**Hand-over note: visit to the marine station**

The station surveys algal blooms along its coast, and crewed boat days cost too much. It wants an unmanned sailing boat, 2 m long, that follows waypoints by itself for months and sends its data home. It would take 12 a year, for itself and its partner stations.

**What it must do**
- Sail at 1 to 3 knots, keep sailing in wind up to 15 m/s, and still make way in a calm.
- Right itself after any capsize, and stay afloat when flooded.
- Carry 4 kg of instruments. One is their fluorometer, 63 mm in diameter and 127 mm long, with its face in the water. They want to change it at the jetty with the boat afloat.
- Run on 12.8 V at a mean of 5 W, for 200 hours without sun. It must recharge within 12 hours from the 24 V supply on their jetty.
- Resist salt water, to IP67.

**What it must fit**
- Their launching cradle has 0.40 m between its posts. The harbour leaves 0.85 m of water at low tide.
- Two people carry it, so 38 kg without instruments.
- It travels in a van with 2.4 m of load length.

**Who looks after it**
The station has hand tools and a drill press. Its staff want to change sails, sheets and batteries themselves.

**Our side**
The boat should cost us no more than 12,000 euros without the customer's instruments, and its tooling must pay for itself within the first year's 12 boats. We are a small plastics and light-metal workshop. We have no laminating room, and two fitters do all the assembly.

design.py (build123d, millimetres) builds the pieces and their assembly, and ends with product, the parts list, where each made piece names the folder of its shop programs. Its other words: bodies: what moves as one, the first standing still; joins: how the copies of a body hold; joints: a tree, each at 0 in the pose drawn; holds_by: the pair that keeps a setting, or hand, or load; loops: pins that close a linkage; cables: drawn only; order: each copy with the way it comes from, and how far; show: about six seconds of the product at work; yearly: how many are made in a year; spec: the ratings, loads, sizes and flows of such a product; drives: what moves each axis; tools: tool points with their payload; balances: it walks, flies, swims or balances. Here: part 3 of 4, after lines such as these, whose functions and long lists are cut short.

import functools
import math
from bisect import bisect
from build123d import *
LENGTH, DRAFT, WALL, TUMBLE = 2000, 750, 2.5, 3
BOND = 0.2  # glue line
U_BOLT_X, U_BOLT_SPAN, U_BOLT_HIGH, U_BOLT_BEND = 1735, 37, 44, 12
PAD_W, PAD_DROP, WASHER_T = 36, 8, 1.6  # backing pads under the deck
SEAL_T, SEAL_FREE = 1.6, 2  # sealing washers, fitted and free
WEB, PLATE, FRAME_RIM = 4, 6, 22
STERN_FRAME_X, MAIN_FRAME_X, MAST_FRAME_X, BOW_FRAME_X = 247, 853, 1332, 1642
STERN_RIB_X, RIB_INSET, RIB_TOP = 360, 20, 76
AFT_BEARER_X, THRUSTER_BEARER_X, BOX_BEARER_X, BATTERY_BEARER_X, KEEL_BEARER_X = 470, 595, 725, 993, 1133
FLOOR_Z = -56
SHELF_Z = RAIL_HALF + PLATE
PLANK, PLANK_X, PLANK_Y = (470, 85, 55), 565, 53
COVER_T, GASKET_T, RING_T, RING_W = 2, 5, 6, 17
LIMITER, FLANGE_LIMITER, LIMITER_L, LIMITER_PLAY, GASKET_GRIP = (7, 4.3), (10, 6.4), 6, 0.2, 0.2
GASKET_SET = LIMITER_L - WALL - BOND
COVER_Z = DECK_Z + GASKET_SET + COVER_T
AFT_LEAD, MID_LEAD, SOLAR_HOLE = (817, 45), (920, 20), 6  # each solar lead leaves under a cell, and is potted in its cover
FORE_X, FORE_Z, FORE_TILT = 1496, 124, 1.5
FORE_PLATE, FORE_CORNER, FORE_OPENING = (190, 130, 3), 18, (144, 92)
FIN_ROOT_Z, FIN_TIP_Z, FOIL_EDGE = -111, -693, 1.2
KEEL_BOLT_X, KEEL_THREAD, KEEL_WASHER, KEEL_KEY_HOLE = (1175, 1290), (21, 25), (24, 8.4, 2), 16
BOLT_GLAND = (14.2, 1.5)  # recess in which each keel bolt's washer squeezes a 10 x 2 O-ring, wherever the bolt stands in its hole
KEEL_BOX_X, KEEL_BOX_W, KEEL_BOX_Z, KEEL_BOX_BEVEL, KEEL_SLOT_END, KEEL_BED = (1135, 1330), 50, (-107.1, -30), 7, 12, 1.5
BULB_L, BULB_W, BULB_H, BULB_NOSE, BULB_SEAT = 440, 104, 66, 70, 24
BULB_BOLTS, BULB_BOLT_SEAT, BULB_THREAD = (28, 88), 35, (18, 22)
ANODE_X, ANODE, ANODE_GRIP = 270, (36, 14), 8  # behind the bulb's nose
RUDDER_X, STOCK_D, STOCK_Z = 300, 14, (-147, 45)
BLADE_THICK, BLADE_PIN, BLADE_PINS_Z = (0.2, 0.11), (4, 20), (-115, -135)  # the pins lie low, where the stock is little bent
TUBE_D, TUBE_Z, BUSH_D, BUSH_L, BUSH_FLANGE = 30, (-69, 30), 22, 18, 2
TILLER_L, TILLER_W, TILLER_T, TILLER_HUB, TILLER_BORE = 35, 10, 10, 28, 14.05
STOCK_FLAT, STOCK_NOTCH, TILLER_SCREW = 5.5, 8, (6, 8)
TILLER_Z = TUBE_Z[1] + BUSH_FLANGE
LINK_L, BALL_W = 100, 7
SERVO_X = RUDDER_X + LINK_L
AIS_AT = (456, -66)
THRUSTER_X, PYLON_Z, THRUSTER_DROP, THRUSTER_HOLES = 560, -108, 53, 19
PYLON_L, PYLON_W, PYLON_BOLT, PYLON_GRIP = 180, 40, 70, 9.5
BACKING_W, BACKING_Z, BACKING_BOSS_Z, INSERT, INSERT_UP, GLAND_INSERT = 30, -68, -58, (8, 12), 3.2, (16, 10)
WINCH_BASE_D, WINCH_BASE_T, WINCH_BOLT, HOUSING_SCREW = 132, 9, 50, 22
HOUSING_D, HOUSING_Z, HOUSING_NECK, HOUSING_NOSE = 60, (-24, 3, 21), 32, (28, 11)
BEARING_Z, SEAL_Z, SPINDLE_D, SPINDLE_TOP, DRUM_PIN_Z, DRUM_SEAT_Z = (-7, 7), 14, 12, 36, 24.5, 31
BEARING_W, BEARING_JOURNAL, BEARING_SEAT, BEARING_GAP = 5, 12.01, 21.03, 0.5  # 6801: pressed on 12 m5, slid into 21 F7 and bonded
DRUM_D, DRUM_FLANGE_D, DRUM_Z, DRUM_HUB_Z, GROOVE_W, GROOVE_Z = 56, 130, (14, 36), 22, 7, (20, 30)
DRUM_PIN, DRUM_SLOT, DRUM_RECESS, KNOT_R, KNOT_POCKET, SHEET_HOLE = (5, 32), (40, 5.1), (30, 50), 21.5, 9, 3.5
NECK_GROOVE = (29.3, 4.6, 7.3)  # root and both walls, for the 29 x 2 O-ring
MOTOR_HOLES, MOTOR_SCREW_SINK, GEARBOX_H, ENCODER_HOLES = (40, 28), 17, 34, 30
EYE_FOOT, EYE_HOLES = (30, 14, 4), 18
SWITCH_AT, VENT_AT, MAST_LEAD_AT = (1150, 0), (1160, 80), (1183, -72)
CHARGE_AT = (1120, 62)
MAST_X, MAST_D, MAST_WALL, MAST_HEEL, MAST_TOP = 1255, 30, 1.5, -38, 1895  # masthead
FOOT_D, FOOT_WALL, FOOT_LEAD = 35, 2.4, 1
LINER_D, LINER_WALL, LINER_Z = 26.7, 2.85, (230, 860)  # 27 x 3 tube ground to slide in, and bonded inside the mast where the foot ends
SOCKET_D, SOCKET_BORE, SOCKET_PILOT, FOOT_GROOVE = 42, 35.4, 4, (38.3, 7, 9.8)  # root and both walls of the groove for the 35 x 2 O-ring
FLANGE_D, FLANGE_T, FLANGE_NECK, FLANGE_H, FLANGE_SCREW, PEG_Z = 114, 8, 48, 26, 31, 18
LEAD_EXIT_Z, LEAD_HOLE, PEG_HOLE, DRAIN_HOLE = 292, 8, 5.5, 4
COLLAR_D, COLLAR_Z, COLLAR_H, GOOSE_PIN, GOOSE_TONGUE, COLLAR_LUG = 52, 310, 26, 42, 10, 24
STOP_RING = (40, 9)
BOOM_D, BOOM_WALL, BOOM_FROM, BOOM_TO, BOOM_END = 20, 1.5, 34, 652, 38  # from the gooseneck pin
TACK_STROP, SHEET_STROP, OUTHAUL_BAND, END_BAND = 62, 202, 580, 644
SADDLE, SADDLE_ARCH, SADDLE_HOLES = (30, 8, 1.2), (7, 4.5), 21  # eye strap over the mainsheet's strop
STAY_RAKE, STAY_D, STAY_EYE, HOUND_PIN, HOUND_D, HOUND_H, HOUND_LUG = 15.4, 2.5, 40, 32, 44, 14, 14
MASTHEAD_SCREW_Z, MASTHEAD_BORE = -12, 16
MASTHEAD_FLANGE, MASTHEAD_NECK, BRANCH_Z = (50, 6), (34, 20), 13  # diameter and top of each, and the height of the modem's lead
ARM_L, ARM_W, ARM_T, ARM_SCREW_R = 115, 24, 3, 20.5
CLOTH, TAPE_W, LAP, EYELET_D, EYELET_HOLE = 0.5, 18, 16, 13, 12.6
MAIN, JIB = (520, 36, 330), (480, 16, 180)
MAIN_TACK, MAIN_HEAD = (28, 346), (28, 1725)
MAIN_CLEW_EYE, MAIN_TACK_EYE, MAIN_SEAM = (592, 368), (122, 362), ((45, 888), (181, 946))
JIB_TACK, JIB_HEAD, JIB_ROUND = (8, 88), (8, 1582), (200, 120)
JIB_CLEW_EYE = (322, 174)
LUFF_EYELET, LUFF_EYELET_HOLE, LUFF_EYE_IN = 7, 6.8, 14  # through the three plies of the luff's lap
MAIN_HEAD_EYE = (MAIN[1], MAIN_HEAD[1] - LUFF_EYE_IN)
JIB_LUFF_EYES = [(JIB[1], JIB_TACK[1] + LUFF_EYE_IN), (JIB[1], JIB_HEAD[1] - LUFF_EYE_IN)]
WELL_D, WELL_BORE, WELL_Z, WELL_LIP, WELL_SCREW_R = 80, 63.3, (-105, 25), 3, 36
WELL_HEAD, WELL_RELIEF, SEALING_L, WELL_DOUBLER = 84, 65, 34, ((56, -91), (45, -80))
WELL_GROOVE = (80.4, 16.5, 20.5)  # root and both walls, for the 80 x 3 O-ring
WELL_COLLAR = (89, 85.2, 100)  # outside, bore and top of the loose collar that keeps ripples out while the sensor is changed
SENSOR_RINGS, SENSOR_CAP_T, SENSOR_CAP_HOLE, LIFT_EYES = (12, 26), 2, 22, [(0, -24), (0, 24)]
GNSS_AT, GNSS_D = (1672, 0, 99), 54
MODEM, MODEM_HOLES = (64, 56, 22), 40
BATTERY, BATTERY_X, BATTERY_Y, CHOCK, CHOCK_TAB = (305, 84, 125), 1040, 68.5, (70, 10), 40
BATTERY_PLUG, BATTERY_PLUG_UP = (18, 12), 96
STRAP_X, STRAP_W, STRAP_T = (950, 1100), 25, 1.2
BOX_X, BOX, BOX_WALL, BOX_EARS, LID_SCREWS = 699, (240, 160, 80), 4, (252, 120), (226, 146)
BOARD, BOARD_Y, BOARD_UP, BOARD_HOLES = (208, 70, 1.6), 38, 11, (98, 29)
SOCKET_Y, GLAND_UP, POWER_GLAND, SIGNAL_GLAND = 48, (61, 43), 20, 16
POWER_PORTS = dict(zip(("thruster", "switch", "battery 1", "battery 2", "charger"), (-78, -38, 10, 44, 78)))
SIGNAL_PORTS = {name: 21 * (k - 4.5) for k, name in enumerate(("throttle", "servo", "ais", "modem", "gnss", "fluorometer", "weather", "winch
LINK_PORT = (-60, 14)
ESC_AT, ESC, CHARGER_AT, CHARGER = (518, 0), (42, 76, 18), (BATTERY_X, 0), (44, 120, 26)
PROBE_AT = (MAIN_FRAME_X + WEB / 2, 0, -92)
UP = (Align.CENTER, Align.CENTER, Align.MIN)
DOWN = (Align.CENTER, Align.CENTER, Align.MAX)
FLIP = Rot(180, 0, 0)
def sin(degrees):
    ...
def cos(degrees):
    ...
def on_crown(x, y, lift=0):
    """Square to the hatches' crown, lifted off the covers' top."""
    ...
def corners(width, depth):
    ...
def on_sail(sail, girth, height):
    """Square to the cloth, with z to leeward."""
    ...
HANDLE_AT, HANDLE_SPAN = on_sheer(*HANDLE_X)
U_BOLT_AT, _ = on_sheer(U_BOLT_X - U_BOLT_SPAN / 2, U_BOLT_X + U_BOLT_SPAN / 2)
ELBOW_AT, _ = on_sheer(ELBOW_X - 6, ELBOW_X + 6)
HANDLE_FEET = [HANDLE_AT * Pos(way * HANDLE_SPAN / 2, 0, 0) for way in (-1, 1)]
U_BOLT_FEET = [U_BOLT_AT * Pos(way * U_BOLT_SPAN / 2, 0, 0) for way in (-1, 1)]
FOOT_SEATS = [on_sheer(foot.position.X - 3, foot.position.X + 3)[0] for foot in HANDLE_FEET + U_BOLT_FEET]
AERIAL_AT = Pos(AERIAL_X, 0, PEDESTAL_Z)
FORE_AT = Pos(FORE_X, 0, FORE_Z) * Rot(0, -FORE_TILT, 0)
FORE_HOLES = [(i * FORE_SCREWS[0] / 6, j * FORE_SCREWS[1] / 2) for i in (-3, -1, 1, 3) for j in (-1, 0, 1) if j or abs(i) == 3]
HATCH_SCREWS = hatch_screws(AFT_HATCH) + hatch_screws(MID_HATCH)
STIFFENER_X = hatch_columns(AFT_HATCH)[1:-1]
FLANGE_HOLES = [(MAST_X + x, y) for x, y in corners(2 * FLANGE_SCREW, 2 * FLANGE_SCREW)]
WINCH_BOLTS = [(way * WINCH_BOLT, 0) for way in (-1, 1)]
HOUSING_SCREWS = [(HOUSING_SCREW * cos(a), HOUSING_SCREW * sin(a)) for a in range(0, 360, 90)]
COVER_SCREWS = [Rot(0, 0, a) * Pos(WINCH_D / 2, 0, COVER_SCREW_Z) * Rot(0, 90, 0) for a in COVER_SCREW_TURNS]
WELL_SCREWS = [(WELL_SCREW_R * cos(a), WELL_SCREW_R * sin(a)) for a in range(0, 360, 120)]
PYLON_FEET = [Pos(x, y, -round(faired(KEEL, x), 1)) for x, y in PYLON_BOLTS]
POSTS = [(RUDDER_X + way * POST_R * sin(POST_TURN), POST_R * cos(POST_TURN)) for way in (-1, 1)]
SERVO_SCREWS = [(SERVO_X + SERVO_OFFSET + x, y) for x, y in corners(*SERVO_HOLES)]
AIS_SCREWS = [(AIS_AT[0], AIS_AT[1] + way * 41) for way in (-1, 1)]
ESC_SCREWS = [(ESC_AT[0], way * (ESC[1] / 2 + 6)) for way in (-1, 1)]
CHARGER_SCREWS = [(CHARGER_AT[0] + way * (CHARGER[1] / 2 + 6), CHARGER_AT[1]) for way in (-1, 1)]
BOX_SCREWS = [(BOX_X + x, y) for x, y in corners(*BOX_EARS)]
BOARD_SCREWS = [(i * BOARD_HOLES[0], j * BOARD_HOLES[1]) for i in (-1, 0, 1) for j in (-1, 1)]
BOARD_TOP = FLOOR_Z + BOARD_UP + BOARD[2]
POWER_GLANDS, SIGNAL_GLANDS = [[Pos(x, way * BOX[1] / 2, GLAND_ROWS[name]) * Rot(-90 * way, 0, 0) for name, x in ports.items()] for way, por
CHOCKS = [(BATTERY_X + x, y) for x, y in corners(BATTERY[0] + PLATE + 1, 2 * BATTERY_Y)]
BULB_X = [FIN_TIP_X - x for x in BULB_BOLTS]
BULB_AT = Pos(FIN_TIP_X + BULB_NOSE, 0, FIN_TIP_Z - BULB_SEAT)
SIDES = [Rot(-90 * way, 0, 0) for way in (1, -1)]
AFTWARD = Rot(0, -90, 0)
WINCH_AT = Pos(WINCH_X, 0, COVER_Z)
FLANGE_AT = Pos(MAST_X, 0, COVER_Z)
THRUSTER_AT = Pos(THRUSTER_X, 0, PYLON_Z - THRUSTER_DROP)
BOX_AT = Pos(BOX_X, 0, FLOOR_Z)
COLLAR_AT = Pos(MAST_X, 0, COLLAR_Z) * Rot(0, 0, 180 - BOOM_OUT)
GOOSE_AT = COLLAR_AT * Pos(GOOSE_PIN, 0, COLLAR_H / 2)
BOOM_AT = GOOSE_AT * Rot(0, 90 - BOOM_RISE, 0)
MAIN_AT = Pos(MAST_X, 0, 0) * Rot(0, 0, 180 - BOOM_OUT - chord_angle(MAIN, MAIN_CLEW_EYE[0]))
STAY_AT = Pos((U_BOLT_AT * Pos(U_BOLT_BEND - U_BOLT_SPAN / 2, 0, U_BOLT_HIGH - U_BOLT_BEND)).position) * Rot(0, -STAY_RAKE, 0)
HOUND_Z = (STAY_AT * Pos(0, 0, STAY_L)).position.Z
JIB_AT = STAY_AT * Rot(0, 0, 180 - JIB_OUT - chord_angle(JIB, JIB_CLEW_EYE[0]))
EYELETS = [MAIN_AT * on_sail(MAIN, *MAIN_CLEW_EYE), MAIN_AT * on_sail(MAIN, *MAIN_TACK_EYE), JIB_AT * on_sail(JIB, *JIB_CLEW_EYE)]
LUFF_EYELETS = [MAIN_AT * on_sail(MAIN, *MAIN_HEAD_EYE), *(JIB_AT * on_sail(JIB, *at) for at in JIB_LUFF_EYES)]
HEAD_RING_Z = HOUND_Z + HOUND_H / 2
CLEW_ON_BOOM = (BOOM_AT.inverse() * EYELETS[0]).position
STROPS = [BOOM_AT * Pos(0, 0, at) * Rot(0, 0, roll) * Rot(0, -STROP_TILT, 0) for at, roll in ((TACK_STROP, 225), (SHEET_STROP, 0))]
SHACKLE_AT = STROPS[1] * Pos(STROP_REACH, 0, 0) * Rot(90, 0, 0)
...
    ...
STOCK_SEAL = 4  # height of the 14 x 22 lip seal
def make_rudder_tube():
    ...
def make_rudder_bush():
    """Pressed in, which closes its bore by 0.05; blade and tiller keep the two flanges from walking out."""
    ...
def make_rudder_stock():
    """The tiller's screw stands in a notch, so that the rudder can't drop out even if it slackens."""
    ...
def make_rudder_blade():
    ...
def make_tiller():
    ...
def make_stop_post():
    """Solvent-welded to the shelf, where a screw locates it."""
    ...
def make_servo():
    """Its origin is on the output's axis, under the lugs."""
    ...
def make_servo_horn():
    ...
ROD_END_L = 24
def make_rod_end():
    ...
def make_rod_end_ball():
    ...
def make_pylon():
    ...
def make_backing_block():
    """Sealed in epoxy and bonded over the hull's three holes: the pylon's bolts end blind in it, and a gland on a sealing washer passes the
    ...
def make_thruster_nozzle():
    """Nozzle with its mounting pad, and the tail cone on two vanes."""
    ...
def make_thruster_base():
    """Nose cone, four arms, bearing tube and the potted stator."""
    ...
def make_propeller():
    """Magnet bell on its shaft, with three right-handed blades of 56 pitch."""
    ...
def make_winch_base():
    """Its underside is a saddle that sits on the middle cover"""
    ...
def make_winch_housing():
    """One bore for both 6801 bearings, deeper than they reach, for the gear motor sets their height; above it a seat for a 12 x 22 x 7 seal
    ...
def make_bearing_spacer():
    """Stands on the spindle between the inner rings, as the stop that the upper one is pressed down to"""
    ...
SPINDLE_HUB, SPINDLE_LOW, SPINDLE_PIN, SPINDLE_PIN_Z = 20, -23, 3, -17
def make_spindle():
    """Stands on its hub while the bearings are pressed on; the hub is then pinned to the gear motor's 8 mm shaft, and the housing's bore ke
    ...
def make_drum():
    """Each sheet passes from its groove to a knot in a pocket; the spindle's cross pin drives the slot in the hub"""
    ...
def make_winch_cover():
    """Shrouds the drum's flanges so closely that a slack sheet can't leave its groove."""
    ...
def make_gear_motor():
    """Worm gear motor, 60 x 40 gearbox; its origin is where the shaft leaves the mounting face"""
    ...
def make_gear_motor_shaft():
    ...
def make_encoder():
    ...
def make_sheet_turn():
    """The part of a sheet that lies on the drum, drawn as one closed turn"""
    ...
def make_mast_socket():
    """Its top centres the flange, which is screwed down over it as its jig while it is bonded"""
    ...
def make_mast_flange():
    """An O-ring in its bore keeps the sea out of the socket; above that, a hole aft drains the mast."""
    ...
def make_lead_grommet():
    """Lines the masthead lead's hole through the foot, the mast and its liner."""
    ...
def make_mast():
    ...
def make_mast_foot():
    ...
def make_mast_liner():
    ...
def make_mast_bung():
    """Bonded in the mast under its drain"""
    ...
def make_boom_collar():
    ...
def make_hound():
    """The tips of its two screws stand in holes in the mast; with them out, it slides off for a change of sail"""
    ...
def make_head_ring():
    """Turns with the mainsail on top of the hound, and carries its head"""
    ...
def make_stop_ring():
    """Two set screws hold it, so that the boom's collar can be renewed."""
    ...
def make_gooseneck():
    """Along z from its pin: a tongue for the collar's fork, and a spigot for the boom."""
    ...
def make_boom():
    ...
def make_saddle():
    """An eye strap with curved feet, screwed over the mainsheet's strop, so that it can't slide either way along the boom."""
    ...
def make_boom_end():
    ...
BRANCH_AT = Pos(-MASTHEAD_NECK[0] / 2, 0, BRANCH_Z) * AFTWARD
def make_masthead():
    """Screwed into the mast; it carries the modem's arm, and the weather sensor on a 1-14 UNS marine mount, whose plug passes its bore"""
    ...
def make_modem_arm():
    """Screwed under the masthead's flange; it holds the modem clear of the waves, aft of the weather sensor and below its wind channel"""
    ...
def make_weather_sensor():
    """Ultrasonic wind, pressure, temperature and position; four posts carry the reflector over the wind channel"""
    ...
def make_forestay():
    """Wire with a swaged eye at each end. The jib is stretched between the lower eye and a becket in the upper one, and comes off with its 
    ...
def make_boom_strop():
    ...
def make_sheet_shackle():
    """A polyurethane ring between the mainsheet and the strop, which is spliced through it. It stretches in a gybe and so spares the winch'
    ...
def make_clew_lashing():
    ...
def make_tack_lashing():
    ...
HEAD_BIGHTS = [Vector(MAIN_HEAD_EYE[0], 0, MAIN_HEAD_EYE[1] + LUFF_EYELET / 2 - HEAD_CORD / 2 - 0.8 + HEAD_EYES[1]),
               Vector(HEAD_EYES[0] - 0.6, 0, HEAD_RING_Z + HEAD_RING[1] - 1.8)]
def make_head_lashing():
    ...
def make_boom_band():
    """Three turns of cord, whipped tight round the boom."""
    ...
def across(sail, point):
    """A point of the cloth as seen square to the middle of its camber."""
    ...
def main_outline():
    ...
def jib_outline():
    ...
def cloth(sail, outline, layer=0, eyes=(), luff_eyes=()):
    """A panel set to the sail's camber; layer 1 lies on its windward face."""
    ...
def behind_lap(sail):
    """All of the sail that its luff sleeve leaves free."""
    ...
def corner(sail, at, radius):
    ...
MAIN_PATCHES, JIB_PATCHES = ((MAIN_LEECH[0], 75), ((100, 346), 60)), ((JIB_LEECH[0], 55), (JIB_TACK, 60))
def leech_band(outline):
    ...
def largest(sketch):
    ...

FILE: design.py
def foot_tape(sail, outline, patches):
    """Along the foot, from the tack's patch to the clew's."""
    return cloth(sail, largest(outline - Pos(0, TAPE_W) * outline - [corner(sail, at, radius + 0.5) for at, radius in patches]), 1)


def make_mainsail():
    return cloth(MAIN, main_outline(), eyes=[MAIN_CLEW_EYE, MAIN_TACK_EYE], luff_eyes=[MAIN_HEAD_EYE])


def make_main_clew_patch():
    return cloth(MAIN, main_outline() & corner(MAIN, *MAIN_PATCHES[0]), 1, [MAIN_CLEW_EYE])


def make_main_tack_patch():
    return cloth(MAIN, main_outline() & corner(MAIN, *MAIN_PATCHES[1]) & behind_lap(MAIN), 1, [MAIN_TACK_EYE])


def make_main_leech_tape():
    at, radius = MAIN_PATCHES[0]
    return cloth(MAIN, largest((leech_band(main_outline()) & behind_lap(MAIN)) - corner(MAIN, at, radius + 0.5)), 1)


def make_main_foot_tape():
    return foot_tape(MAIN, main_outline(), MAIN_PATCHES)


def make_main_seam_tape():
    (luff, low), (leech, high) = (across(MAIN, p) for p in MAIN_SEAM)
    with BuildSketch() as strip:
        Polygon((luff, low - 8), (leech, high - 8), (leech, high + 8), (luff, low + 8), align=None)
        add(Pos(-TAPE_W - 1, -TAPE_W / 2) * main_outline(), mode=Mode.INTERSECT)
    return cloth(MAIN, strip.sketch, 1)


def make_jib():
    return cloth(JIB, jib_outline(), eyes=[JIB_CLEW_EYE], luff_eyes=JIB_LUFF_EYES)


def make_jib_clew_patch():
    return cloth(JIB, jib_outline() & corner(JIB, *JIB_PATCHES[0]), 1, [JIB_CLEW_EYE])


def make_jib_tack_patch():
    return cloth(JIB, jib_outline() & corner(JIB, *JIB_PATCHES[1]) & behind_lap(JIB), 1)


def make_jib_leech_tape():
    at, radius = JIB_PATCHES[0]
    return cloth(JIB, largest((leech_band(jib_outline()) & behind_lap(JIB)) - corner(JIB, at, radius + 0.5)), 1)


def make_jib_foot_tape():
    return foot_tape(JIB, jib_outline(), JIB_PATCHES)


# Each luff sleeve: inside radius round its spar, radius of the crease at the seam, the sail that it laps, lower and upper end, and its eyelets
MAIN_SLEEVE = (MAST_D / 2 + 0.8, 2, MAIN, MAIN_TACK[1], MAIN_HEAD[1], [MAIN_HEAD_EYE])
JIB_POCKET = (STAY_D / 2 + 0.25, 1, JIB, JIB_TACK[1], JIB_HEAD[1], JIB_LUFF_EYES)


def sleeve_flank(inside, crease, sail):
    """The angle and length of the straight run from the spar to the seam."""
    x, y, reach = sail[1] - LAP / 2, 1.5 * CLOTH + crease, inside + crease + CLOTH
    return math.degrees(math.asin(reach / math.hypot(x, y)) - math.atan2(y, x)), math.sqrt(x * x + y * y - reach * reach)


def sleeve(inside, crease, sail, low, top, eyes):
    """A strip folded round the spar, with both edges sewn over the sail's luff."""
    lean, _ = sleeve_flank(inside, crease, sail)
    seam, end = sail[1] - LAP / 2, sail[1] + LAP / 2
    with BuildPart() as strip:
        with BuildSketch(Plane.XY.offset(low)):
            with BuildLine():
                for out in (0, CLOTH):
                    r, small = inside + out, crease + CLOTH - out
                    leaves, meets = (r * sin(lean), r * cos(lean)), (seam - small * sin(lean), 1.5 * CLOTH + crease - small * cos(lean))
                    ThreePointArc(leaves, (-r, 0), (leaves[0], -leaves[1]))
                    for way in (-1, 1):
                        Line((leaves[0], way * leaves[1]), (meets[0], way * meets[1]))
                        TangentArc((seam, way * (CLOTH / 2 + out)), (meets[0], way * meets[1]), tangent=(-1, 0))
                        Line((seam, way * (CLOTH / 2 + out)), (end, way * (CLOTH / 2 + out)))
                for way in (-1, 1):
                    Line((end, way * CLOTH / 2), (end, way * 1.5 * CLOTH))
            make_face()
        extrude(amount=top - low, dir=(0, 0, 1))
        add(drills(LUFF_EYELET_HOLE, [on_sail(sail, *at) for at in eyes]), mode=Mode.SUBTRACT)
    return strip.part


def make_luff_sleeve():
    return sleeve(*MAIN_SLEEVE)


def make_luff_pocket():
    return sleeve(*JIB_POCKET)


def make_eyelet():
    r = EYELET_D / 2
    return turned((r - 0.5, -1.9), (r + 3.5, -1.9), (r + 3.5, -1.5 * CLOTH), (r, -1.5 * CLOTH), (r, 1.4), (r - 0.5, 1.4))


def make_eyelet_ring():
    return tube(EYELET_D + 7, EYELET_D, 1.1)


def make_luff_eyelet():
    r, lap = LUFF_EYELET / 2, 1.5 * CLOTH
    return turned((r - 0.5, -lap - 0.8), (r + 3, -lap - 0.8), (r + 3, -lap), (r, -lap), (r, lap + 0.8), (r - 0.5, lap + 0.8))


def make_luff_eyelet_ring():
    return tube(LUFF_EYELET + 6, LUFF_EYELET, 0.8)


# ======================================================================== Payload and electrics

def make_sensor_well():
    """Its head stands on the fore shelf; only the foot of its bore grips the sensor's greased O-rings."""
    low, top = WELL_Z
    root, under, over = WELL_GROOVE[0] / 2, WELL_GROOVE[1], WELL_GROOVE[2]
    r, head, bore, relief, land = WELL_D / 2, WELL_HEAD / 2, WELL_BORE / 2, WELL_RELIEF / 2, low + WELL_LIP + SEALING_L
    with BuildPart() as well:
        add(turned((28, low), (r - 1, low), (r, low + 1), (r, SHELF_Z), (head, SHELF_Z), (head, under), (root, under), (root, over), (head, over), (head, top), (relief + 0.5, top), (relief, top - 1), (relief, land + 3), (bore, land),
                   (bore, low + WELL_LIP), (28, low + WELL_LIP)))
        add([Pos(x, y, top) * tapped(3, 9, 12) for x, y in WELL_SCREWS], mode=Mode.SUBTRACT)
    return well.part


def make_well_collar():
    """Pushed over the O-ring on the well's head; it lifts off through the fore hatch, to leave the bay open."""
    r, bore, top = WELL_COLLAR[0] / 2, WELL_COLLAR[1] / 2, WELL_COLLAR[2]
    return turned((bore + 0.8, SHELF_Z), (r, SHELF_Z), (r, top), (bore, top), (bore, SHELF_Z + 1.5))


def make_sensor_cap():
    """Two eye bolts hold it to the sensor's head, and draw both out of the well."""
    with BuildPart() as cap:
        add(tube(WELL_HEAD, SENSOR_CAP_HOLE, SENSOR_CAP_T))
        with Locations(*WELL_SCREWS):
            Hole(1.7)
        with Locations(*LIFT_EYES):
            Hole(3.3)
    return cap.part


LIFT_STUD = 12


def make_lift_eye():
    with BuildPart() as eye:
        add(turned((0, -LIFT_STUD), (3, -LIFT_STUD), (3, 0), (8, 0), (8, 3), (4, 6), (0, 6)))
        with Locations((0, 0, 17)):
            Torus(11, 3, rotation=(90, 0, 0))
    return eye.part


SENSOR_L = WELL_Z[1] - WELL_Z[0] - WELL_LIP


def make_fluorometer():
    grooves = [corner for z in SENSOR_RINGS for corner in ((31.5, z - 2), (29.2, z - 2), (29.2, z + 2), (31.5, z + 2))]
    with BuildPart() as sensor:
        add(turned((0, 0), (30.5, 0), (31.5, 1), *grooves, (31.5, SENSOR_L), (8, SENSOR_L), (8, SENSOR_L + 16), (0, SENSOR_L + 16)))
        with PolarLocations(15, 3):
            Cylinder(7, 1, align=UP, mode=Mode.SUBTRACT)
        with Locations(*[(x, y, SENSOR_L) for x, y in LIFT_EYES]):
            Hole(3, LIFT_STUD)
    return sensor.part


def make_battery():
    with BuildPart() as pack:
        Box(*BATTERY, align=UP)
        fillet(pack.edges().filter_by(Axis.X).group_by(Axis.Z)[-1], 5)
        with Locations((-BATTERY[0] / 2, 0, BATTERY_PLUG_UP)):
            Cylinder(BATTERY_PLUG[0] / 2, BATTERY_PLUG[1], rotation=(0, -90, 0), align=UP)
    return pack.part


def make_battery_strap():
    high = BATTERY[2] + PLATE
    with BuildPart() as strap:
        with BuildSketch(Plane.YZ) as loop:
            with Locations((0, high / 2 - PLATE)):
                Rectangle(BATTERY[1], high)
            fillet(loop.vertices().group_by(Axis.Y)[-1], 5)
            inside = loop.face()
            offset(amount=STRAP_T)
            add(inside, mode=Mode.SUBTRACT)
        extrude(amount=STRAP_W / 2, both=True)
        with Locations((0, -12, BATTERY[2] + STRAP_T / 2)):
            Box(STRAP_W + 6, 34, 8, align=UP)
    return strap.part


BOARD_BOSSES = [(x, way * BOARD_Y + y) for way in (-1, 1) for x, y in BOARD_SCREWS]


def make_electronics_box():
    """A stock enclosure, which its supplier drills and taps for the glands."""
    long, wide, high = BOX
    with BuildPart() as box:
        with BuildSketch():
            RectangleRounded(long, wide, 7)
        extrude(amount=high)
        with BuildSketch(Plane.XY.offset(3)):
            RectangleRounded(long - 2 * BOX_WALL, wide - 2 * BOX_WALL, 3)
            with Locations(*corners(*LID_SCREWS)):
                Circle(6, mode=Mode.SUBTRACT)
        extrude(amount=high, mode=Mode.SUBTRACT)
        with Locations(*corners(*BOX_EARS)):
            Box(13, 18, 3, align=UP)
            Hole(1.7)
        with Locations(*BOARD_BOSSES):
            Cylinder(3.5, BOARD_UP, align=UP)
        with Locations(*[(x, y, BOARD_UP) for x, y in BOARD_BOSSES]):
            Hole(1.5, 8)
        with Locations(*[(x, y, high) for x, y in corners(*LID_SCREWS)]):
            Hole(2, 12)
        add(drills(POWER_GLAND, POWER_GLANDS, 3 * BOX_WALL) + drills(SIGNAL_GLAND, SIGNAL_GLANDS, 3 * BOX_WALL), mode=Mode.SUBTRACT)
    return box.part


LID_H = 8


def make_box_lid():
    with BuildPart() as lid:
        with BuildSketch():
            RectangleRounded(*BOX[:2], 7)
        extrude(amount=LID_H)
        with BuildSketch():
            RectangleRounded(BOX[0] - 2 * BOX_WALL, BOX[1] - 2 * BOX_WALL, 3)
            with Locations(*corners(*LID_SCREWS)):
                Circle(6, mode=Mode.SUBTRACT)
        extrude(amount=LID_H - 3, mode=Mode.SUBTRACT)
        with Locations(*corners(*LID_SCREWS)):
            Hole(4.5 / 2)
    return lid.part


def board(link_y, power_ports=()):
    """With the pin holes of its heavy sockets: JST VH at 3.96 pitch, XT60 at 7.2."""
    with BuildPart() as plate:
        with BuildSketch():
            RectangleRounded(*BOARD[:2], 2)
        extrude(amount=BOARD[2])
        with Locations(*BOARD_SCREWS):
            Hole(1.6)
        with Locations((LINK_PORT[0], link_y)):
            with GridLocations(3.96, 0, 4, 1):
                Hole(1.7 / 2)
        for x in power_ports:
            with Locations(*[(x + way * 7.2 / 2, SOCKET_Y - BOARD_Y) for way in (-1, 1)]):
                Hole(4.5 / 2)
    return plate.part


def make_power_board():
    return board(LINK_PORT[1] - BOARD_Y, [x for name, x in POWER_PORTS.items() if name != "switch"])


def make_control_board():
    return board(BOARD_Y - LINK_PORT[1])


POWER_PLUG, SIGNAL_PLUG, LINK_PLUG = (15.6, 8.2, 24), (12.4, 5.8, 11), (15.8, 8.6, 17)

def plug(long, wide, high):
    """A keyed board socket with its plug in it."""
    with BuildPart() as pair:
        Box(long, wide, 0.6 * high, align=UP)
        Box(long - 1.6, wide - 1.6, high, align=UP)
        chamfer(pair.edges().filter_by(Axis.Z).group_by(Axis.X)[0], 0.7)
    return pair.part


def potted_unit(wide, long, high, fins=0):
    """A sealed module with a fixing ear at each end."""
    with BuildPart() as unit:
        with BuildSketch():
            RectangleRounded(wide, long, 4)
        extrude(amount=high)
        with Locations((0, long / 2 + 6), (0, -long / 2 - 6)):
            Box(14, 13, 3, align=UP)
            Hole(1.7)
        if fins:
            with Locations((0, 0, high)):
                with GridLocations(0, 5, 1, fins):
                    Box(wide, 2.5, 4, align=DOWN, mode=Mode.SUBTRACT)
    return unit.part


def make_gnss_compass():
    r = GNSS_D / 2
    return turned((0, 0), (r, 0), (r, 10), (r - 4, 16), (0, 17))


def make_modem():
    with BuildPart() as modem:
        with BuildSketch():
            RectangleRounded(*MODEM[:2], 8)
        extrude(amount=MODEM[2])
        fillet(modem.edges().group_by(Axis.Z)[-1], 4)
        with Locations(*[Pos(x + ARM_L, y) * FLIP for x, y in MODEM_SCREWS]):
            Hole(2, 8)
    return modem.part


def make_leak_probe():
    with BuildPart() as probe:
        Box(8, 20, 14, align=(Align.MIN, Align.CENTER, Align.CENTER))
    return probe.part


# ======================================================================== Standard parts

CAP_HEADS = {3: (5.5, 3, 2.5), 4: (7, 4, 3), 5: (8.5, 5, 4), 6: (10, 6, 5), 8: (13, 8, 6)}
BUTTON_HEADS = {3: (5.7, 1.65, 2), 5: (9.5, 2.75, 3)}
NUT_FLATS = {4: 7, 5: 8, 6: 10, 12: 18}


def screw(d, length, head, flats, top, depth):
    with BuildPart() as body:
        add(turned((0, -length), (0.38 * d, -length), (d / 2, 0.12 * d - length), (d / 2, 0), *head, (0, top)))
        with BuildSketch(Plane.XY.offset(top)):
            RegularPolygon(flats / 2, 6, major_radius=False)
        extrude(amount=-depth, mode=Mode.SUBTRACT)
    return body.part


def cap_screw(d, length):
    across_head, high, flats = CAP_HEADS[d]
    r = across_head / 2
    return screw(d, length, [(r, 0), (r, 0.9 * high), (r - 0.1 * high, high)], flats, high, 0.55 * high)


def button_screw(d, length):
    across_head, high, flats = BUTTON_HEADS[d]
    r = across_head / 2
    return screw(d, length, [(r, 0), (r, 0.15 * high), (0.9 * r, 0.4 * high), (0.42 * r, high)], flats, high, 0.6 * high)


def set_screw(d, length):
    return screw(d, length, [], d / 2, 0, 0.39 * length)


def make_tapping_screw():
    return turned((0, -9.5), (0.3, -9.5), (1.45, -7.2), (1.45, 0), (2.75, 0), (2.75, 1.4), (1.8, 2.4), (0, 2.4))


def nut(d, high, collar=0):
    flats = NUT_FLATS[d]
    with BuildPart() as body:
        with BuildSketch():
            RegularPolygon(flats / 2, 6, major_radius=False)
        extrude(amount=high)
        if collar:
            Cylinder(0.45 * flats, high + collar, align=UP)
        Hole(d / 2)
    return body.part


def dowel(d, length):
    r, lead = d / 2, d / 10
    return turned((0, 0), (r - lead, 0), (r, lead), (r, length - lead), (r - lead, length), (0, length))


def o_ring(bore, cord):
    with BuildPart() as ring:
        Torus((bore + cord) / 2, cord / 2)
    return ring.part


def sealing_washer(outside, bolt):
    """Drawn at its free thickness, about its fitted one."""
    low, top = (SEAL_T - SEAL_FREE) / 2, (SEAL_T + SEAL_FREE) / 2
    return turned((bolt / 2, low), (outside / 2, low), (outside / 2, top), (bolt / 2, top))


def lip_seal(bore, outside, high):
    r, big = bore / 2, outside / 2
    return turned((r - 0.03, 0), (big, 0), (big, high), (r - 0.03, high), (r - 0.03, high - 1), (r + 1, high / 2), (r - 0.03, 1))


def make_drum_clip():
    with BuildPart() as clip:
        add(tube(20, 10, 1.2))
        Box(10, 8.4, 1.2, align=(Align.MIN, Align.CENTER, Align.MIN), mode=Mode.SUBTRACT)
    return clip.part


def make_gland():
    with BuildPart() as gland:
        add(turned((3.3, -8), (6, -8), (6, 5.5), (8.35, 5.5), (8.35, 16), (7.95, 17.1), (6, 22), (3.3, 22)))
        with BuildSketch():
            RegularPolygon(7.5, 6, major_radius=False)
            Circle(4, mode=Mode.SUBTRACT)
        extrude(amount=3.5)
    return gland.part


def split_gland(d):
    """Its halves and its slit seal close round a finished lead, whose plug has passed the bare hole."""
    r = d / 2
    with BuildPart() as gland:
        add(turned((3.3, -8), (r, -8), (r, 0), (r + 2, 0), (r + 2, 18), (r, 20), (3.3, 20)))
        with BuildSketch():
            RegularPolygon(r + 2.5, 6, major_radius=False)
            Circle(4, mode=Mode.SUBTRACT)
        extrude(amount=5)
    return gland.part


# ======================================================================== Assembly

AFLOAT = Pos(0, 0, DRAFT)
RUDDER_AT, SERVO_AT = Pos(RUDDER_X, 0, 0), Pos(SERVO_X, 0, SHELF_Z)
BALL_Z = TILLER_Z + TILLER_T + BALL_W / 2
BALLS = [Pos(RUDDER_X, TILLER_L, BALL_Z), Pos(SERVO_X, TILLER_L, BALL_Z) * Rot(0, 0, 180)]
MOTOR_AT = WINCH_AT * Pos(0, 0, HOUSING_Z[0])
ENCODER_AT = MOTOR_AT * Pos(0, 0, -GEARBOX_H)
SENSOR_AT = Pos(FORE_X, 0, WELL_Z[0] + WELL_LIP)
FEET = HANDLE_FEET + U_BOLT_FEET
STUDS = [AERIAL_AT, ELBOW_AT]
COVER_FITTINGS = [on_crown(*at, SEAL_T) for at in (SWITCH_AT, VENT_AT, MAST_LEAD_AT, CHARGE_AT)]
ALONG_X, ALONG_Y = Rot(0, 90, 0), Rot(-90, 0, 0)
POWER_SOCKETS = {name: Pos(BOX_X + x, SOCKET_Y, BOARD_TOP) for name, x in POWER_PORTS.items()}
SIGNAL_SOCKETS = {name: Pos(BOX_X + x, -SOCKET_Y, BOARD_TOP) for name, x in SIGNAL_PORTS.items()}
LINK_SOCKETS = [Pos(BOX_X + LINK_PORT[0], way * LINK_PORT[1], BOARD_TOP) for way in (1, -1)]
LIMITERS = [on_crown(*at, -COVER_T - LIMITER_L) for at in HATCH_SCREWS + JIB_EYE_HOLES] + [FORE_AT * Pos(x, y, GASKET_SET - LIMITER_L) for x, y in FORE_HOLES]
FLANGE_LIMITERS = [on_crown(*at, -COVER_T - LIMITER_L) for at in FLANGE_HOLES]
HOUND_SCREWS = [Pos(MAST_X, 0, HOUND_Z) * side * Pos(0, 0, HOUND_D / 2) for side in SIDES]
MASTHEAD_SCREWS = [Pos(MAST_X, 0, MAST_TOP + MASTHEAD_SCREW_Z) * side * Pos(0, 0, MAST_D / 2) for side in SIDES]
STOP_RING_AT = Pos(MAST_X, 0, COLLAR_Z + COLLAR_H + 0.4)
STOP_SCREWS = [STOP_RING_AT * Pos(0, 0, STOP_RING[1] / 2) * side * Pos(0, 0, MAST_D / 2 + 5) for side in SIDES]
HEAD_WAY = (HEAD_BIGHTS[1] - HEAD_BIGHTS[0]).normalized()
HEAD_LASHING_AT = MAIN_AT * Plane(HEAD_BIGHTS[0], x_dir=HEAD_WAY, z_dir=HEAD_WAY.cross(Vector(0, 1, 0))).location
ANODE_AT = BULB_AT * Pos(-ANODE_X, 0, BULB_SEAT)
GASKET_LIFT = (GASKET_SET - GASKET_T) / 2
PLANKS = [on_crown(PLANK_X, way * PLANK_Y) for way in (-1, 1)]

if __name__ == "__main__":
    rail, chock, bush, eye, lift_eye, collar = make_joint_rail(), make_battery_chock(), make_rudder_bush(), make_sheet_eye(), make_lift_eye(), make_foot_collar()
    m3x8, m3x16, m4x8, m4x14, m4x16, m5x25, m6x25, m8x40 = (cap_screw(*size) for size in ((3, 8), (3, 16), (4, 8), (4, 14), (4, 16), (5, 25), (6, 25), (8, 40)))
    tapping, cover_screw, winch_bolt, mast_screw, blade_pin = make_tapping_screw(), button_screw(3, 10), button_screw(5, 20), button_screw(5, 10), dowel(*BLADE_PIN)
    lock_nut_5, lock_nut_6, thin_nut_4, thin_nut_12, stop_screw = nut(5, 4.7, 1.5), nut(6, 5.2, 1.8), nut(4, 2), nut(12, 6), set_screw(4, 5)
    seal_6, seal_12, washer_6, washer_8 = sealing_washer(14, 6), sealing_washer(20, 12), tube(12, 6.4, WASHER_T), tube(*KEEL_WASHER)
    inner_ring, outer_ring, sensor_ring, bolt_ring, post = tube(14.9, 12, BEARING_W), tube(21, 15.1, BEARING_W), o_ring(58, 3), o_ring(10, 2), make_stop_post()
    limiter, flange_limiter, insert, potting = tube(*LIMITER, LIMITER_L), tube(*FLANGE_LIMITER, LIMITER_L), tube(INSERT[0], 5, INSERT[1]), make_lead_potting()
    luff_eyelet, luff_ring, deck_socket, power_gland, signal_gland = make_luff_eyelet(), make_luff_eyelet_ring(), make_deck_socket(), split_gland(POWER_GLAND), split_gland(SIGNAL_GLAND)
    rod_end, ball, turn, strop, band, eyelet, eyelet_ring = make_rod_end(), make_rod_end_ball(), make_sheet_turn(), make_boom_strop(), make_boom_band(), make_eyelet(), make_eyelet_ring()
    battery, strap, power_plug, signal_plug, link_plug = make_battery(), make_battery_strap(), plug(*POWER_PLUG), plug(*SIGNAL_PLUG), plug(*LINK_PLUG)
    m4x10, m4x20, grommet, plank = cap_screw(4, 10), cap_screw(4, 20), make_lead_grommet(), make_foam_plank()
    assembly = Compound(children=[
        AFLOAT * make_bottom(),  # Hull bottom-1
        AFLOAT * make_deck(),  # Deck-1
        *[AFLOAT * Rot(a, 0, 0) * rail for a in (0, 180)],  # Joint rail
        AFLOAT * make_stern_strap(),  # Stern seam strap-1
        AFLOAT * make_stem_strap(),  # Stem seam strap-1
        AFLOAT * make_rudder_doubler(),  # Rudder doubler-1
        AFLOAT * make_well_doubler(),  # Well doubler-1
        AFLOAT * Pos(STERN_FRAME_X, 0, 0) * make_stern_bulkhead(),  # Stern bulkhead-1
        AFLOAT * Pos(STERN_RIB_X, 0, 0) * make_stern_rib(),  # Stern rib-1
        AFLOAT * Pos(MAIN_FRAME_X, 0, 0) * make_main_bulkhead(),  # Main bulkhead-1
        AFLOAT * Pos(MAST_FRAME_X, 0, 0) * make_mast_bulkhead(),  # Mast bulkhead-1
        AFLOAT * Pos(BOW_FRAME_X, 0, 0) * make_bow_bulkhead(),  # Bow bulkhead-1
        AFLOAT * Pos(AFT_BEARER_X, 0, 0) * make_aft_bearer(),  # Aft bearer-1
        AFLOAT * Pos(THRUSTER_BEARER_X, 0, 0) * make_thruster_bearer(),  # Thruster bearer-1
        AFLOAT * Pos(BOX_BEARER_X, 0, 0) * make_box_bearer(),  # Box bearer-1
        AFLOAT * Pos(BATTERY_BEARER_X, 0, 0) * make_battery_bearer(),  # Battery bearer-1
        AFLOAT * Pos(KEEL_BEARER_X, 0, 0) * make_keel_bearer(),  # Keel bearer-1
        AFLOAT * Pos(0, 0, FLOOR_Z) * make_aft_floor(),  # Aft floor-1
        AFLOAT * Pos(0, 0, FLOOR_Z) * make_battery_floor(),  # Battery floor-1
        *[AFLOAT * Pos(x, y, FLOOR_Z) * chock for x, y in CHOCKS],  # Battery chock
        AFLOAT * Pos(0, 0, SHELF_Z) * make_steering_shelf(),  # Steering shelf-1
        AFLOAT * Pos(0, 0, SHELF_Z) * make_fore_shelf(),  # Fore shelf-1
        AFLOAT * Pos(0, 0, GNSS_AT[2]) * make_compass_shelf(),  # Compass shelf-1
        AFLOAT * make_stern_foam(),  # Stern buoyancy foam-1
        AFLOAT * make_fore_foam(),  # Fore buoyancy foam-1
        AFLOAT * make_bow_foam(),  # Bow buoyancy foam-1
        *[AFLOAT * at * plank for at in PLANKS],  # Buoyancy plank

        AFLOAT * make_aft_ring(),  # Aft hatch ring-1
        AFLOAT * make_aft_gasket(),  # Aft hatch gasket-1
        AFLOAT * make_aft_cover(),  # Aft hatch cover-1
        AFLOAT * make_aft_solar_array(),  # Aft solar array-1
        AFLOAT * Pos(0, 0, COVER_Z - COVER_T - 0.06) * make_stiffener(),  # Hatch stiffener-1
        *[AFLOAT * on_crown(x, 0) * m4x8 for x in STIFFENER_X],  # Stiffener screw, nylon patch
        AFLOAT * make_mid_ring(),  # Mid hatch ring-1
        AFLOAT * make_mid_gasket(),  # Mid hatch gasket-1
        AFLOAT * make_mid_cover(),  # Mid hatch cover-1
        AFLOAT * make_mid_solar_array(),  # Mid solar array-1
        *[AFLOAT * on_crown(*at) * potting for at in (AFT_LEAD, MID_LEAD)],  # Lead potting
        *[AFLOAT * on_crown(*at) * m4x14 for at in HATCH_SCREWS],  # Hatch screw
        *[AFLOAT * at * limiter for at in LIMITERS],  # Gasket spacer
        *[AFLOAT * at * flange_limiter for at in FLANGE_LIMITERS],  # Flange spacer
        AFLOAT * FORE_AT * Pos(0, 0, -WALL - BOND - RING_T) * make_fore_ring(),  # Fore hatch ring-1
        AFLOAT * FORE_AT * Pos(0, 0, GASKET_LIFT) * make_fore_gasket(),  # Fore hatch gasket-1
        AFLOAT * FORE_AT * Pos(0, 0, GASKET_SET) * make_fore_cover(),  # Fore hatch cover-1
        *[AFLOAT * FORE_AT * Pos(x, y, GASKET_SET + FORE_PLATE[2]) * m4x16 for x, y in FORE_HOLES],  # Fore hatch screw

        AFLOAT * HANDLE_AT * make_stern_handle(),  # Stern handle-1
        AFLOAT * U_BOLT_AT * make_u_bolt(),  # Bow U bolt-1
        AFLOAT * HANDLE_AT * make_stern_pad(),  # Stern backing pad-1
        AFLOAT * U_BOLT_AT * make_bow_pad(),  # Bow backing pad-1
        *[AFLOAT * at * seal_6 for at in FOOT_SEATS],  # Foot seal
        *[AFLOAT * at * Pos(0, 0, SEAL_T) * collar for at in FOOT_SEATS],  # Foot collar
        *[AFLOAT * at * Pos(0, 0, -PAD_DROP - WASHER_T) * washer_6 for at in FEET],  # Foot washer
        *[AFLOAT * at * Pos(0, 0, -PAD_DROP - WASHER_T) * FLIP * lock_nut_6 for at in FEET],  # Foot lock nut
        AFLOAT * AERIAL_AT * Pos(0, 0, SEAL_T) * make_aerial_base(),  # Aerial base-1
        AFLOAT * AERIAL_AT * Pos(0, 0, SEAL_T + 40) * make_whip(),  # Whip aerial-1
        AFLOAT * ELBOW_AT * Pos(0, 0, SEAL_T) * make_aerial_elbow(),  # Aerial elbow gland-1
        AFLOAT * AERIAL_AT * sealing_washer(40, 12),  # Aerial gasket-1
        *[AFLOAT * at * seal_12 for at in [ELBOW_AT] + [stud * Pos(0, 0, -WALL - SEAL_T) for stud in STUDS]],  # Stud seal
        *[AFLOAT * at * Pos(0, 0, -WALL - SEAL_T) * FLIP * thin_nut_12 for at in STUDS],  # Stud nut
        *[AFLOAT * at * eye for at in EYES],  # Sheet eye
        *[AFLOAT * at * Pos(0, 0, EYE_FOOT[2]) * m4x20 for at in EYE_SCREWS],  # Eye screw
        AFLOAT * Pos(0, 0, COVER_Z - COVER_T - 0.06) * make_eye_backing(),  # Eye backing bar-1
        AFLOAT * COVER_FITTINGS[0] * make_main_switch(),  # Stop switch-1
        AFLOAT * COVER_FITTINGS[1] * make_vent(),  # Membrane vent-1
        AFLOAT * COVER_FITTINGS[2] * deck_socket,  # Mast lead socket-1
        AFLOAT * COVER_FITTINGS[2] * make_lead_plug(),  # Mast lead plug-1
        AFLOAT * COVER_FITTINGS[3] * deck_socket,  # Charging socket-1
        AFLOAT * COVER_FITTINGS[3] * make_socket_cap(),  # Socket cap-1
        *[AFLOAT * at * Pos(0, 0, -SEAL_T) * seal_12 for at in COVER_FITTINGS],  # Cover seal
        *[AFLOAT * at * Pos(0, 0, -SEAL_T - COVER_T - 0.09) * FLIP * thin_nut_12 for at in COVER_FITTINGS],  # Cover nut

        AFLOAT * make_keel_box(),  # Keel box-1
        AFLOAT * make_keel_fin(),  # Keel fin-1
        AFLOAT * make_keel_bedding(),  # Keel bedding resin-1
        AFLOAT * BULB_AT * make_ballast_bulb(),  # Ballast bulb-1
        *[AFLOAT * Pos(x, 0, KEEL_BOX_Z[1] - BOLT_GLAND[1] / 2) * bolt_ring for x in KEEL_BOLT_X],  # Keel bolt seal
        *[AFLOAT * Pos(x, 0, KEEL_BOX_Z[1]) * washer_8 for x in KEEL_BOLT_X],  # Keel bolt washer
        *[AFLOAT * Pos(x, 0, KEEL_BOX_Z[1] + KEEL_WASHER[2]) * m8x40 for x in KEEL_BOLT_X],  # Keel bolt, nylon patch
        *[AFLOAT * Pos(x, 0, FIN_TIP_Z - BULB_BOLT_SEAT) * FLIP * m6x25 for x in BULB_X],  # Ballast bolt, thread lock
        AFLOAT * ANODE_AT * make_anode(),  # Keel anode-1
        AFLOAT * ANODE_AT * Pos(0, 0, ANODE_GRIP) * cap_screw(6, 20),  # Anode screw-1

        AFLOAT * RUDDER_AT * make_rudder_tube(),  # Rudder tube-1
        *[AFLOAT * RUDDER_AT * at * bush for at in (Pos(0, 0, TUBE_Z[0]) * FLIP, Pos(0, 0, TUBE_Z[1]))],  # Rudder bush
        AFLOAT * Pos(RUDDER_X, 0, TUBE_Z[1] - BUSH_L - STOCK_SEAL) * lip_seal(STOCK_D, BUSH_D, STOCK_SEAL),  # Rudder lip seal-1
        AFLOAT * RUDDER_AT * make_rudder_stock(),  # Rudder stock-1
        AFLOAT * RUDDER_AT * make_rudder_blade(),  # Rudder blade-1
        *[AFLOAT * Pos(RUDDER_X, -BLADE_PIN[1] / 2, z) * ALONG_Y * blade_pin for z in BLADE_PINS_Z],  # Blade pin
        AFLOAT * Pos(RUDDER_X, 0, TILLER_Z) * make_tiller(),  # Tiller-1
        AFLOAT * Pos(RUDDER_X + STOCK_FLAT + TILLER_SCREW[1], 0, TILLER_Z + TILLER_T / 2) * ALONG_X * set_screw(*TILLER_SCREW),  # Tiller set screw, thread lock-1
        *[AFLOAT * Pos(x, y, SHELF_Z) * post for x, y in POSTS],  # Stop post
        *[AFLOAT * Pos(x, y, SHELF_Z - PLATE) * FLIP * m4x16 for x, y in POSTS],  # Post screw
        AFLOAT * SERVO_AT * make_servo(),  # Rudder servo-1
        AFLOAT * SERVO_AT * make_servo_horn(),  # Servo horn-1
        *[AFLOAT * Pos(x, y, SHELF_Z + 3) * tapping for x, y in SERVO_SCREWS],  # Servo screw
        *[AFLOAT * at * rod_end for at in BALLS],  # Rod end
        *[AFLOAT * at * ball for at in BALLS],  # Rod end ball
        *[AFLOAT * at * Pos(ROD_END_L, 0, 0) * ALONG_X * thin_nut_4 for at in BALLS],  # Link nut
        AFLOAT * BALLS[0] * Pos((LINK_L + 70) / 2, 0, 0) * ALONG_X * turned((0, 0), (2, 0), (2, -70), (0, -70)),  # Link rod-1
        *[AFLOAT * at * Pos(0, 0, BALL_W / 2) * m4x16 for at in BALLS],  # Link screw, thread lock

        AFLOAT * make_pylon(),  # Thruster pylon-1
        AFLOAT * make_backing_block(),  # Backing block-1
        AFLOAT * THRUSTER_AT * make_thruster_nozzle(),  # Thruster nozzle-1
        AFLOAT * THRUSTER_AT * make_thruster_base(),  # Thruster stator-1
        AFLOAT * THRUSTER_AT * make_propeller(),  # Propeller-1
        *[AFLOAT * Pos(THRUSTER_X + x, y, PYLON_Z + 10) * m3x16 for x, y in corners(THRUSTER_HOLES, THRUSTER_HOLES)],  # Thruster screw
        *[AFLOAT * foot * Pos(0, 0, -PYLON_GRIP) * FLIP * m5x25 for foot in PYLON_FEET],  # Pylon bolt, nylon patch
        *[AFLOAT * foot * Pos(0, 0, INSERT_UP) * insert for foot in PYLON_FEET],  # Pylon insert
        AFLOAT * Pos(THRUSTER_X, 0, BACKING_Z) * FLIP * tube(GLAND_INSERT[0], 12, GLAND_INSERT[1]),  # Gland insert-1
        AFLOAT * Pos(THRUSTER_X, 0, BACKING_Z) * seal_12,  # Gland seal-1
        AFLOAT * Pos(THRUSTER_X, 0, BACKING_Z + SEAL_T) * make_gland(),  # Thruster gland-1

        AFLOAT * WINCH_AT * make_winch_base(),  # Winch base-1
        *[AFLOAT * WINCH_AT * Pos(x, y, WINCH_BASE_T) * winch_bolt for x, y in WINCH_BOLTS],  # Winch bolt
        AFLOAT * WINCH_AT * Pos(*WINCH_BOLTS[1], -COVER_T - 0.02) * FLIP * lock_nut_5,  # Winch nut-1
        AFLOAT * WINCH_AT * make_winch_housing(),  # Winch housing-1
        AFLOAT * WINCH_AT * Pos(0, 0, sum(NECK_GROOVE[1:]) / 2) * o_ring(29, 2),  # Housing O ring-1
        *[AFLOAT * WINCH_AT * Pos(x, y, WINCH_BASE_T) * m4x16 for x, y in HOUSING_SCREWS],  # Housing screw
        *[AFLOAT * WINCH_AT * Pos(0, 0, z) * outer_ring for z in BEARING_Z],  # Bearing outer ring
        *[AFLOAT * WINCH_AT * Pos(0, 0, z) * inner_ring for z in BEARING_Z],  # Bearing inner ring
        AFLOAT * WINCH_AT * Pos(0, 0, BEARING_Z[0] + BEARING_W) * make_bearing_spacer(),  # Bearing spacer-1
        AFLOAT * WINCH_AT * Pos(0, 0, SEAL_Z) * lip_seal(SPINDLE_D, 22, 7),  # Winch lip seal-1
        AFLOAT * WINCH_AT * make_spindle(),  # Winch spindle-1
        AFLOAT * WINCH_AT * Pos(0, -SPINDLE_HUB / 2, SPINDLE_PIN_Z) * ALONG_Y * dowel(SPINDLE_PIN, SPINDLE_HUB),  # Spindle pin-1
        AFLOAT * WINCH_AT * Pos(0, -DRUM_PIN[1] / 2, DRUM_PIN_Z) * ALONG_Y * dowel(*DRUM_PIN),  # Drum pin-1
        AFLOAT * WINCH_AT * make_drum(),  # Winch drum-1
        AFLOAT * WINCH_AT * Pos(0, 0, DRUM_SEAT_Z + 0.03) * make_drum_clip(),  # Drum clip-1
        *[AFLOAT * WINCH_AT * Pos(0, 0, z) * turn for z in GROOVE_Z],  # Sheet turn
        AFLOAT * WINCH_AT * make_winch_cover(),  # Winch cover-1
        *[AFLOAT * WINCH_AT * at * cover_screw for at in COVER_SCREWS],  # Winch cover screw
        AFLOAT * MOTOR_AT * make_gear_motor(),  # Winch gear motor-1
        AFLOAT * MOTOR_AT * make_gear_motor_shaft(),  # Gear motor shaft-1
        *[AFLOAT * WINCH_AT * Pos(x, y, HOUSING_Z[1] - MOTOR_SCREW_SINK) * m4x16 for x, y in corners(*MOTOR_HOLES)],  # Motor screw, thread lock
        AFLOAT * ENCODER_AT * make_encoder(),  # Winch encoder-1
        *[AFLOAT * ENCODER_AT * Pos(way * ENCODER_HOLES / 2, 0, -3) * FLIP * m3x8 for way in (-1, 1)],  # Encoder screw

        AFLOAT * Pos(MAST_X, 0, MAST_HEEL) * make_mast_socket(),  # Mast socket-1
        AFLOAT * FLANGE_AT * make_mast_flange(),  # Mast flange-1
        AFLOAT * FLANGE_AT * Pos(0, 0, sum(FOOT_GROOVE[1:]) / 2) * o_ring(FOOT_D, 2),  # Mast O ring-1
        *[AFLOAT * Pos(x, y, COVER_Z + FLANGE_T) * m5x25 for x, y in FLANGE_HOLES],  # Flange screw
        AFLOAT * FLANGE_AT * Pos(0, FLANGE_NECK / 2, PEG_Z) * ALONG_Y * set_screw(5, 12),  # Mast peg, thread lock-1
        AFLOAT * Pos(MAST_X, 0, MAST_HEEL) * make_mast(),  # Mast-1
        AFLOAT * Pos(MAST_X, 0, MAST_HEEL) * make_mast_foot(),  # Mast foot-1
        AFLOAT * Pos(MAST_X, 0, LINER_Z[0]) * make_mast_liner(),  # Mast liner-1
        AFLOAT * FLANGE_AT * Pos(0, 0, PEG_Z - PEG_HOLE / 2) * make_mast_bung(),  # Mast bung-1
        *[AFLOAT * at * grommet for at in (Pos(MAST_X - FOOT_D / 2, 0, LEAD_EXIT_Z) * AFTWARD, MASTHEAD_AT * BRANCH_AT)],  # Lead grommet
        AFLOAT * STOP_RING_AT * make_stop_ring(),  # Stop ring-1
        *[AFLOAT * at * stop_screw for at in STOP_SCREWS],  # Stop ring screw, thread lock
        AFLOAT * Pos(MAST_X, 0, HOUND_Z - HOUND_H / 2) * make_hound(),  # Hound-1
        AFLOAT * Pos(MAST_X + HOUND_PIN, HOUND_LUG / 2, HOUND_Z) * ALONG_Y * m4x20,  # Stay bolt-1
        AFLOAT * Pos(MAST_X + HOUND_PIN, -HOUND_LUG / 2, HOUND_Z) * ALONG_Y * FLIP * nut(4, 3.2, 1.8),  # Stay nut-1
        AFLOAT * MASTHEAD_AT * make_masthead(),  # Masthead-1
        AFLOAT * MASTHEAD_AT * make_modem_arm(),  # Modem arm-1
        AFLOAT * MASTHEAD_AT * Pos(-ARM_L, 0, 0) * make_modem(),  # Modem-1
        *[AFLOAT * MASTHEAD_AT * Pos(x, y, -ARM_T) * FLIP * m4x10 for x, y in ARM_SCREWS + MODEM_SCREWS],  # Arm screw, nylon patch
        *[AFLOAT * at * mast_screw for at in HOUND_SCREWS + MASTHEAD_SCREWS],  # Mast screw, thread lock
        AFLOAT * MASTHEAD_AT * Pos(0, 0, MASTHEAD_NECK[1]) * make_weather_sensor(),  # Weather sensor-1
        AFLOAT * STAY_AT * make_forestay(),  # Forestay-1
        AFLOAT * STAY_AT * Pos(0, 0, U_BOLT_BEND) * Rot(0, -90, 0) * make_tack_lashing(),  # Tack lashing-1

        AFLOAT * COLLAR_AT * make_boom_collar(),  # Boom collar-1
        AFLOAT * BOOM_AT * make_gooseneck(),  # Gooseneck-1
        AFLOAT * GOOSE_AT * Pos(0, -COLLAR_LUG / 2, 0) * ALONG_Y * FLIP * cap_screw(5, 35),  # Gooseneck bolt-1
        AFLOAT * GOOSE_AT * Pos(0, COLLAR_LUG / 2, 0) * ALONG_Y * lock_nut_5,  # Gooseneck nut-1
        AFLOAT * BOOM_AT * Pos(0, 0, BOOM_FROM) * make_boom(),  # Boom-1
        AFLOAT * BOOM_AT * Pos(0, 0, BOOM_TO) * make_boom_end(),  # Boom end-1
        *[AFLOAT * at * strop for at in STROPS],  # Boom strop
        AFLOAT * SADDLE_AT * make_saddle(),  # Strop saddle-1
        *[AFLOAT * SADDLE_AT * Pos(way * SADDLE_HOLES / 2, 0, SADDLE[2]) * tapping for way in (-1, 1)],  # Saddle screw
        AFLOAT * SHACKLE_AT * make_sheet_shackle(),  # Sheet shackle-1
        AFLOAT * BOOM_AT * Pos(0, 0, CLEW_ON_BOOM.Z) * Rot(0, 0, 180) * make_clew_lashing(),  # Clew lashing-1
        *[AFLOAT * BOOM_AT * Pos(0, 0, at) * band for at in (SHEET_STROP + 17, OUTHAUL_BAND, END_BAND)],  # Boom whipping
        AFLOAT * MAIN_AT * make_mainsail(),  # Mainsail-1
        AFLOAT * MAIN_AT * make_luff_sleeve(),  # Luff sleeve-1
        AFLOAT * MAIN_AT * make_main_leech_tape(),  # Main leech tape-1
        AFLOAT * MAIN_AT * make_main_clew_patch(),  # Main clew patch-1
        AFLOAT * MAIN_AT * make_main_tack_patch(),  # Main tack patch-1
        AFLOAT * MAIN_AT * make_main_seam_tape(),  # Main seam tape-1
        AFLOAT * MAIN_AT * make_main_foot_tape(),  # Main foot tape-1
        AFLOAT * JIB_AT * make_jib(),  # Jib-1
        AFLOAT * JIB_AT * make_luff_pocket(),  # Jib luff pocket-1
        AFLOAT * JIB_AT * make_jib_leech_tape(),  # Jib leech tape-1
        AFLOAT * JIB_AT * make_jib_clew_patch(),  # Jib clew patch-1
        AFLOAT * JIB_AT * make_jib_tack_patch(),  # Jib tack patch-1
        AFLOAT * JIB_AT * make_jib_foot_tape(),  # Jib foot tape-1
        *[AFLOAT * at * eyelet for at in EYELETS],  # Eyelet
        *[AFLOAT * at * Pos(0, 0, CLOTH / 2) * eyelet_ring for at in EYELETS],  # Eyelet ring
        *[AFLOAT * at * luff_eyelet for at in LUFF_EYELETS],  # Luff eyelet
        *[AFLOAT * at * Pos(0, 0, 1.5 * CLOTH) * luff_ring for at in LUFF_EYELETS],  # Luff eyelet ring
        AFLOAT * MAIN_AT * Pos(0, 0, HEAD_RING_Z) * make_head_ring(),  # Head ring-1
        AFLOAT * HEAD_LASHING_AT * make_head_lashing(),  # Head lashing-1

        AFLOAT * Pos(FORE_X, 0, 0) * make_sensor_well(),  # Sensor well-1
        AFLOAT * Pos(FORE_X, 0, sum(WELL_GROOVE[1:]) / 2) * o_ring(80, 3),  # Collar O ring-1
        AFLOAT * Pos(FORE_X, 0, 0) * make_well_collar(),  # Well collar-1
        AFLOAT * SENSOR_AT * make_fluorometer(),  # Fluorometer-1
        *[AFLOAT * SENSOR_AT * Pos(0, 0, z) * sensor_ring for z in SENSOR_RINGS],  # Sensor O ring
        AFLOAT * Pos(FORE_X, 0, WELL_Z[1]) * make_sensor_cap(),  # Sensor cap-1
        *[AFLOAT * Pos(FORE_X + x, y, WELL_Z[1] + SENSOR_CAP_T) * m3x8 for x, y in WELL_SCREWS],  # Sensor cap screw
        *[AFLOAT * Pos(FORE_X + x, y, WELL_Z[1] + SENSOR_CAP_T) * lift_eye for x, y in LIFT_EYES],  # Sensor eye bolt
        AFLOAT * Pos(GNSS_AT) * make_gnss_compass(),  # GNSS compass-1
        AFLOAT * Pos(*AIS_AT, SHELF_Z) * potted_unit(42, 70, 20),  # AIS receiver-1
        AFLOAT * Pos(*ESC_AT, FLOOR_Z) * potted_unit(*ESC, fins=12),  # Thruster controller-1
        AFLOAT * Pos(*CHARGER_AT, FLOOR_Z) * Rot(0, 0, 90) * potted_unit(*CHARGER, fins=20),  # Solar charger-1
        *[AFLOAT * Pos(x, y, z + 3) * tapping for z, some in ((SHELF_Z, AIS_SCREWS), (FLOOR_Z, ESC_SCREWS + CHARGER_SCREWS + BOX_SCREWS)) for x, y in some],  # Unit screw
        AFLOAT * Pos(PROBE_AT) * make_leak_probe(),  # Leak probe-1
        *[AFLOAT * Pos(BATTERY_X, way * BATTERY_Y, FLOOR_Z) * battery for way in (1, -1)],  # Battery
        *[AFLOAT * Pos(x, way * BATTERY_Y, FLOOR_Z) * strap for way in (1, -1) for x in STRAP_X],  # Battery strap
        AFLOAT * BOX_AT * make_electronics_box(),  # Electronics box-1
        AFLOAT * BOX_AT * Pos(0, 0, BOX[2]) * make_box_lid(),  # Box lid-1
        *[AFLOAT * BOX_AT * Pos(x, y, BOX[2] + LID_H) * m4x16 for x, y in corners(*LID_SCREWS)],  # Lid screw
        *[AFLOAT * BOX_AT * at * power_gland for at in POWER_GLANDS],  # Power gland
        *[AFLOAT * BOX_AT * at * signal_gland for at in SIGNAL_GLANDS],  # Signal gland
        AFLOAT * BOX_AT * Pos(0, BOARD_Y, BOARD_UP) * make_power_board(),  # Power board-1
        AFLOAT * BOX_AT * Pos(0, -BOARD_Y, BOARD_UP) * make_control_board(),  # Control board-1
        *[AFLOAT * Pos(BOX_X + x, y, BOARD_TOP) * m3x8 for x, y in BOARD_BOSSES],  # Board screw
        *[AFLOAT * at * power_plug for name, at in POWER_SOCKETS.items() if name != "switch"],  # Power plug
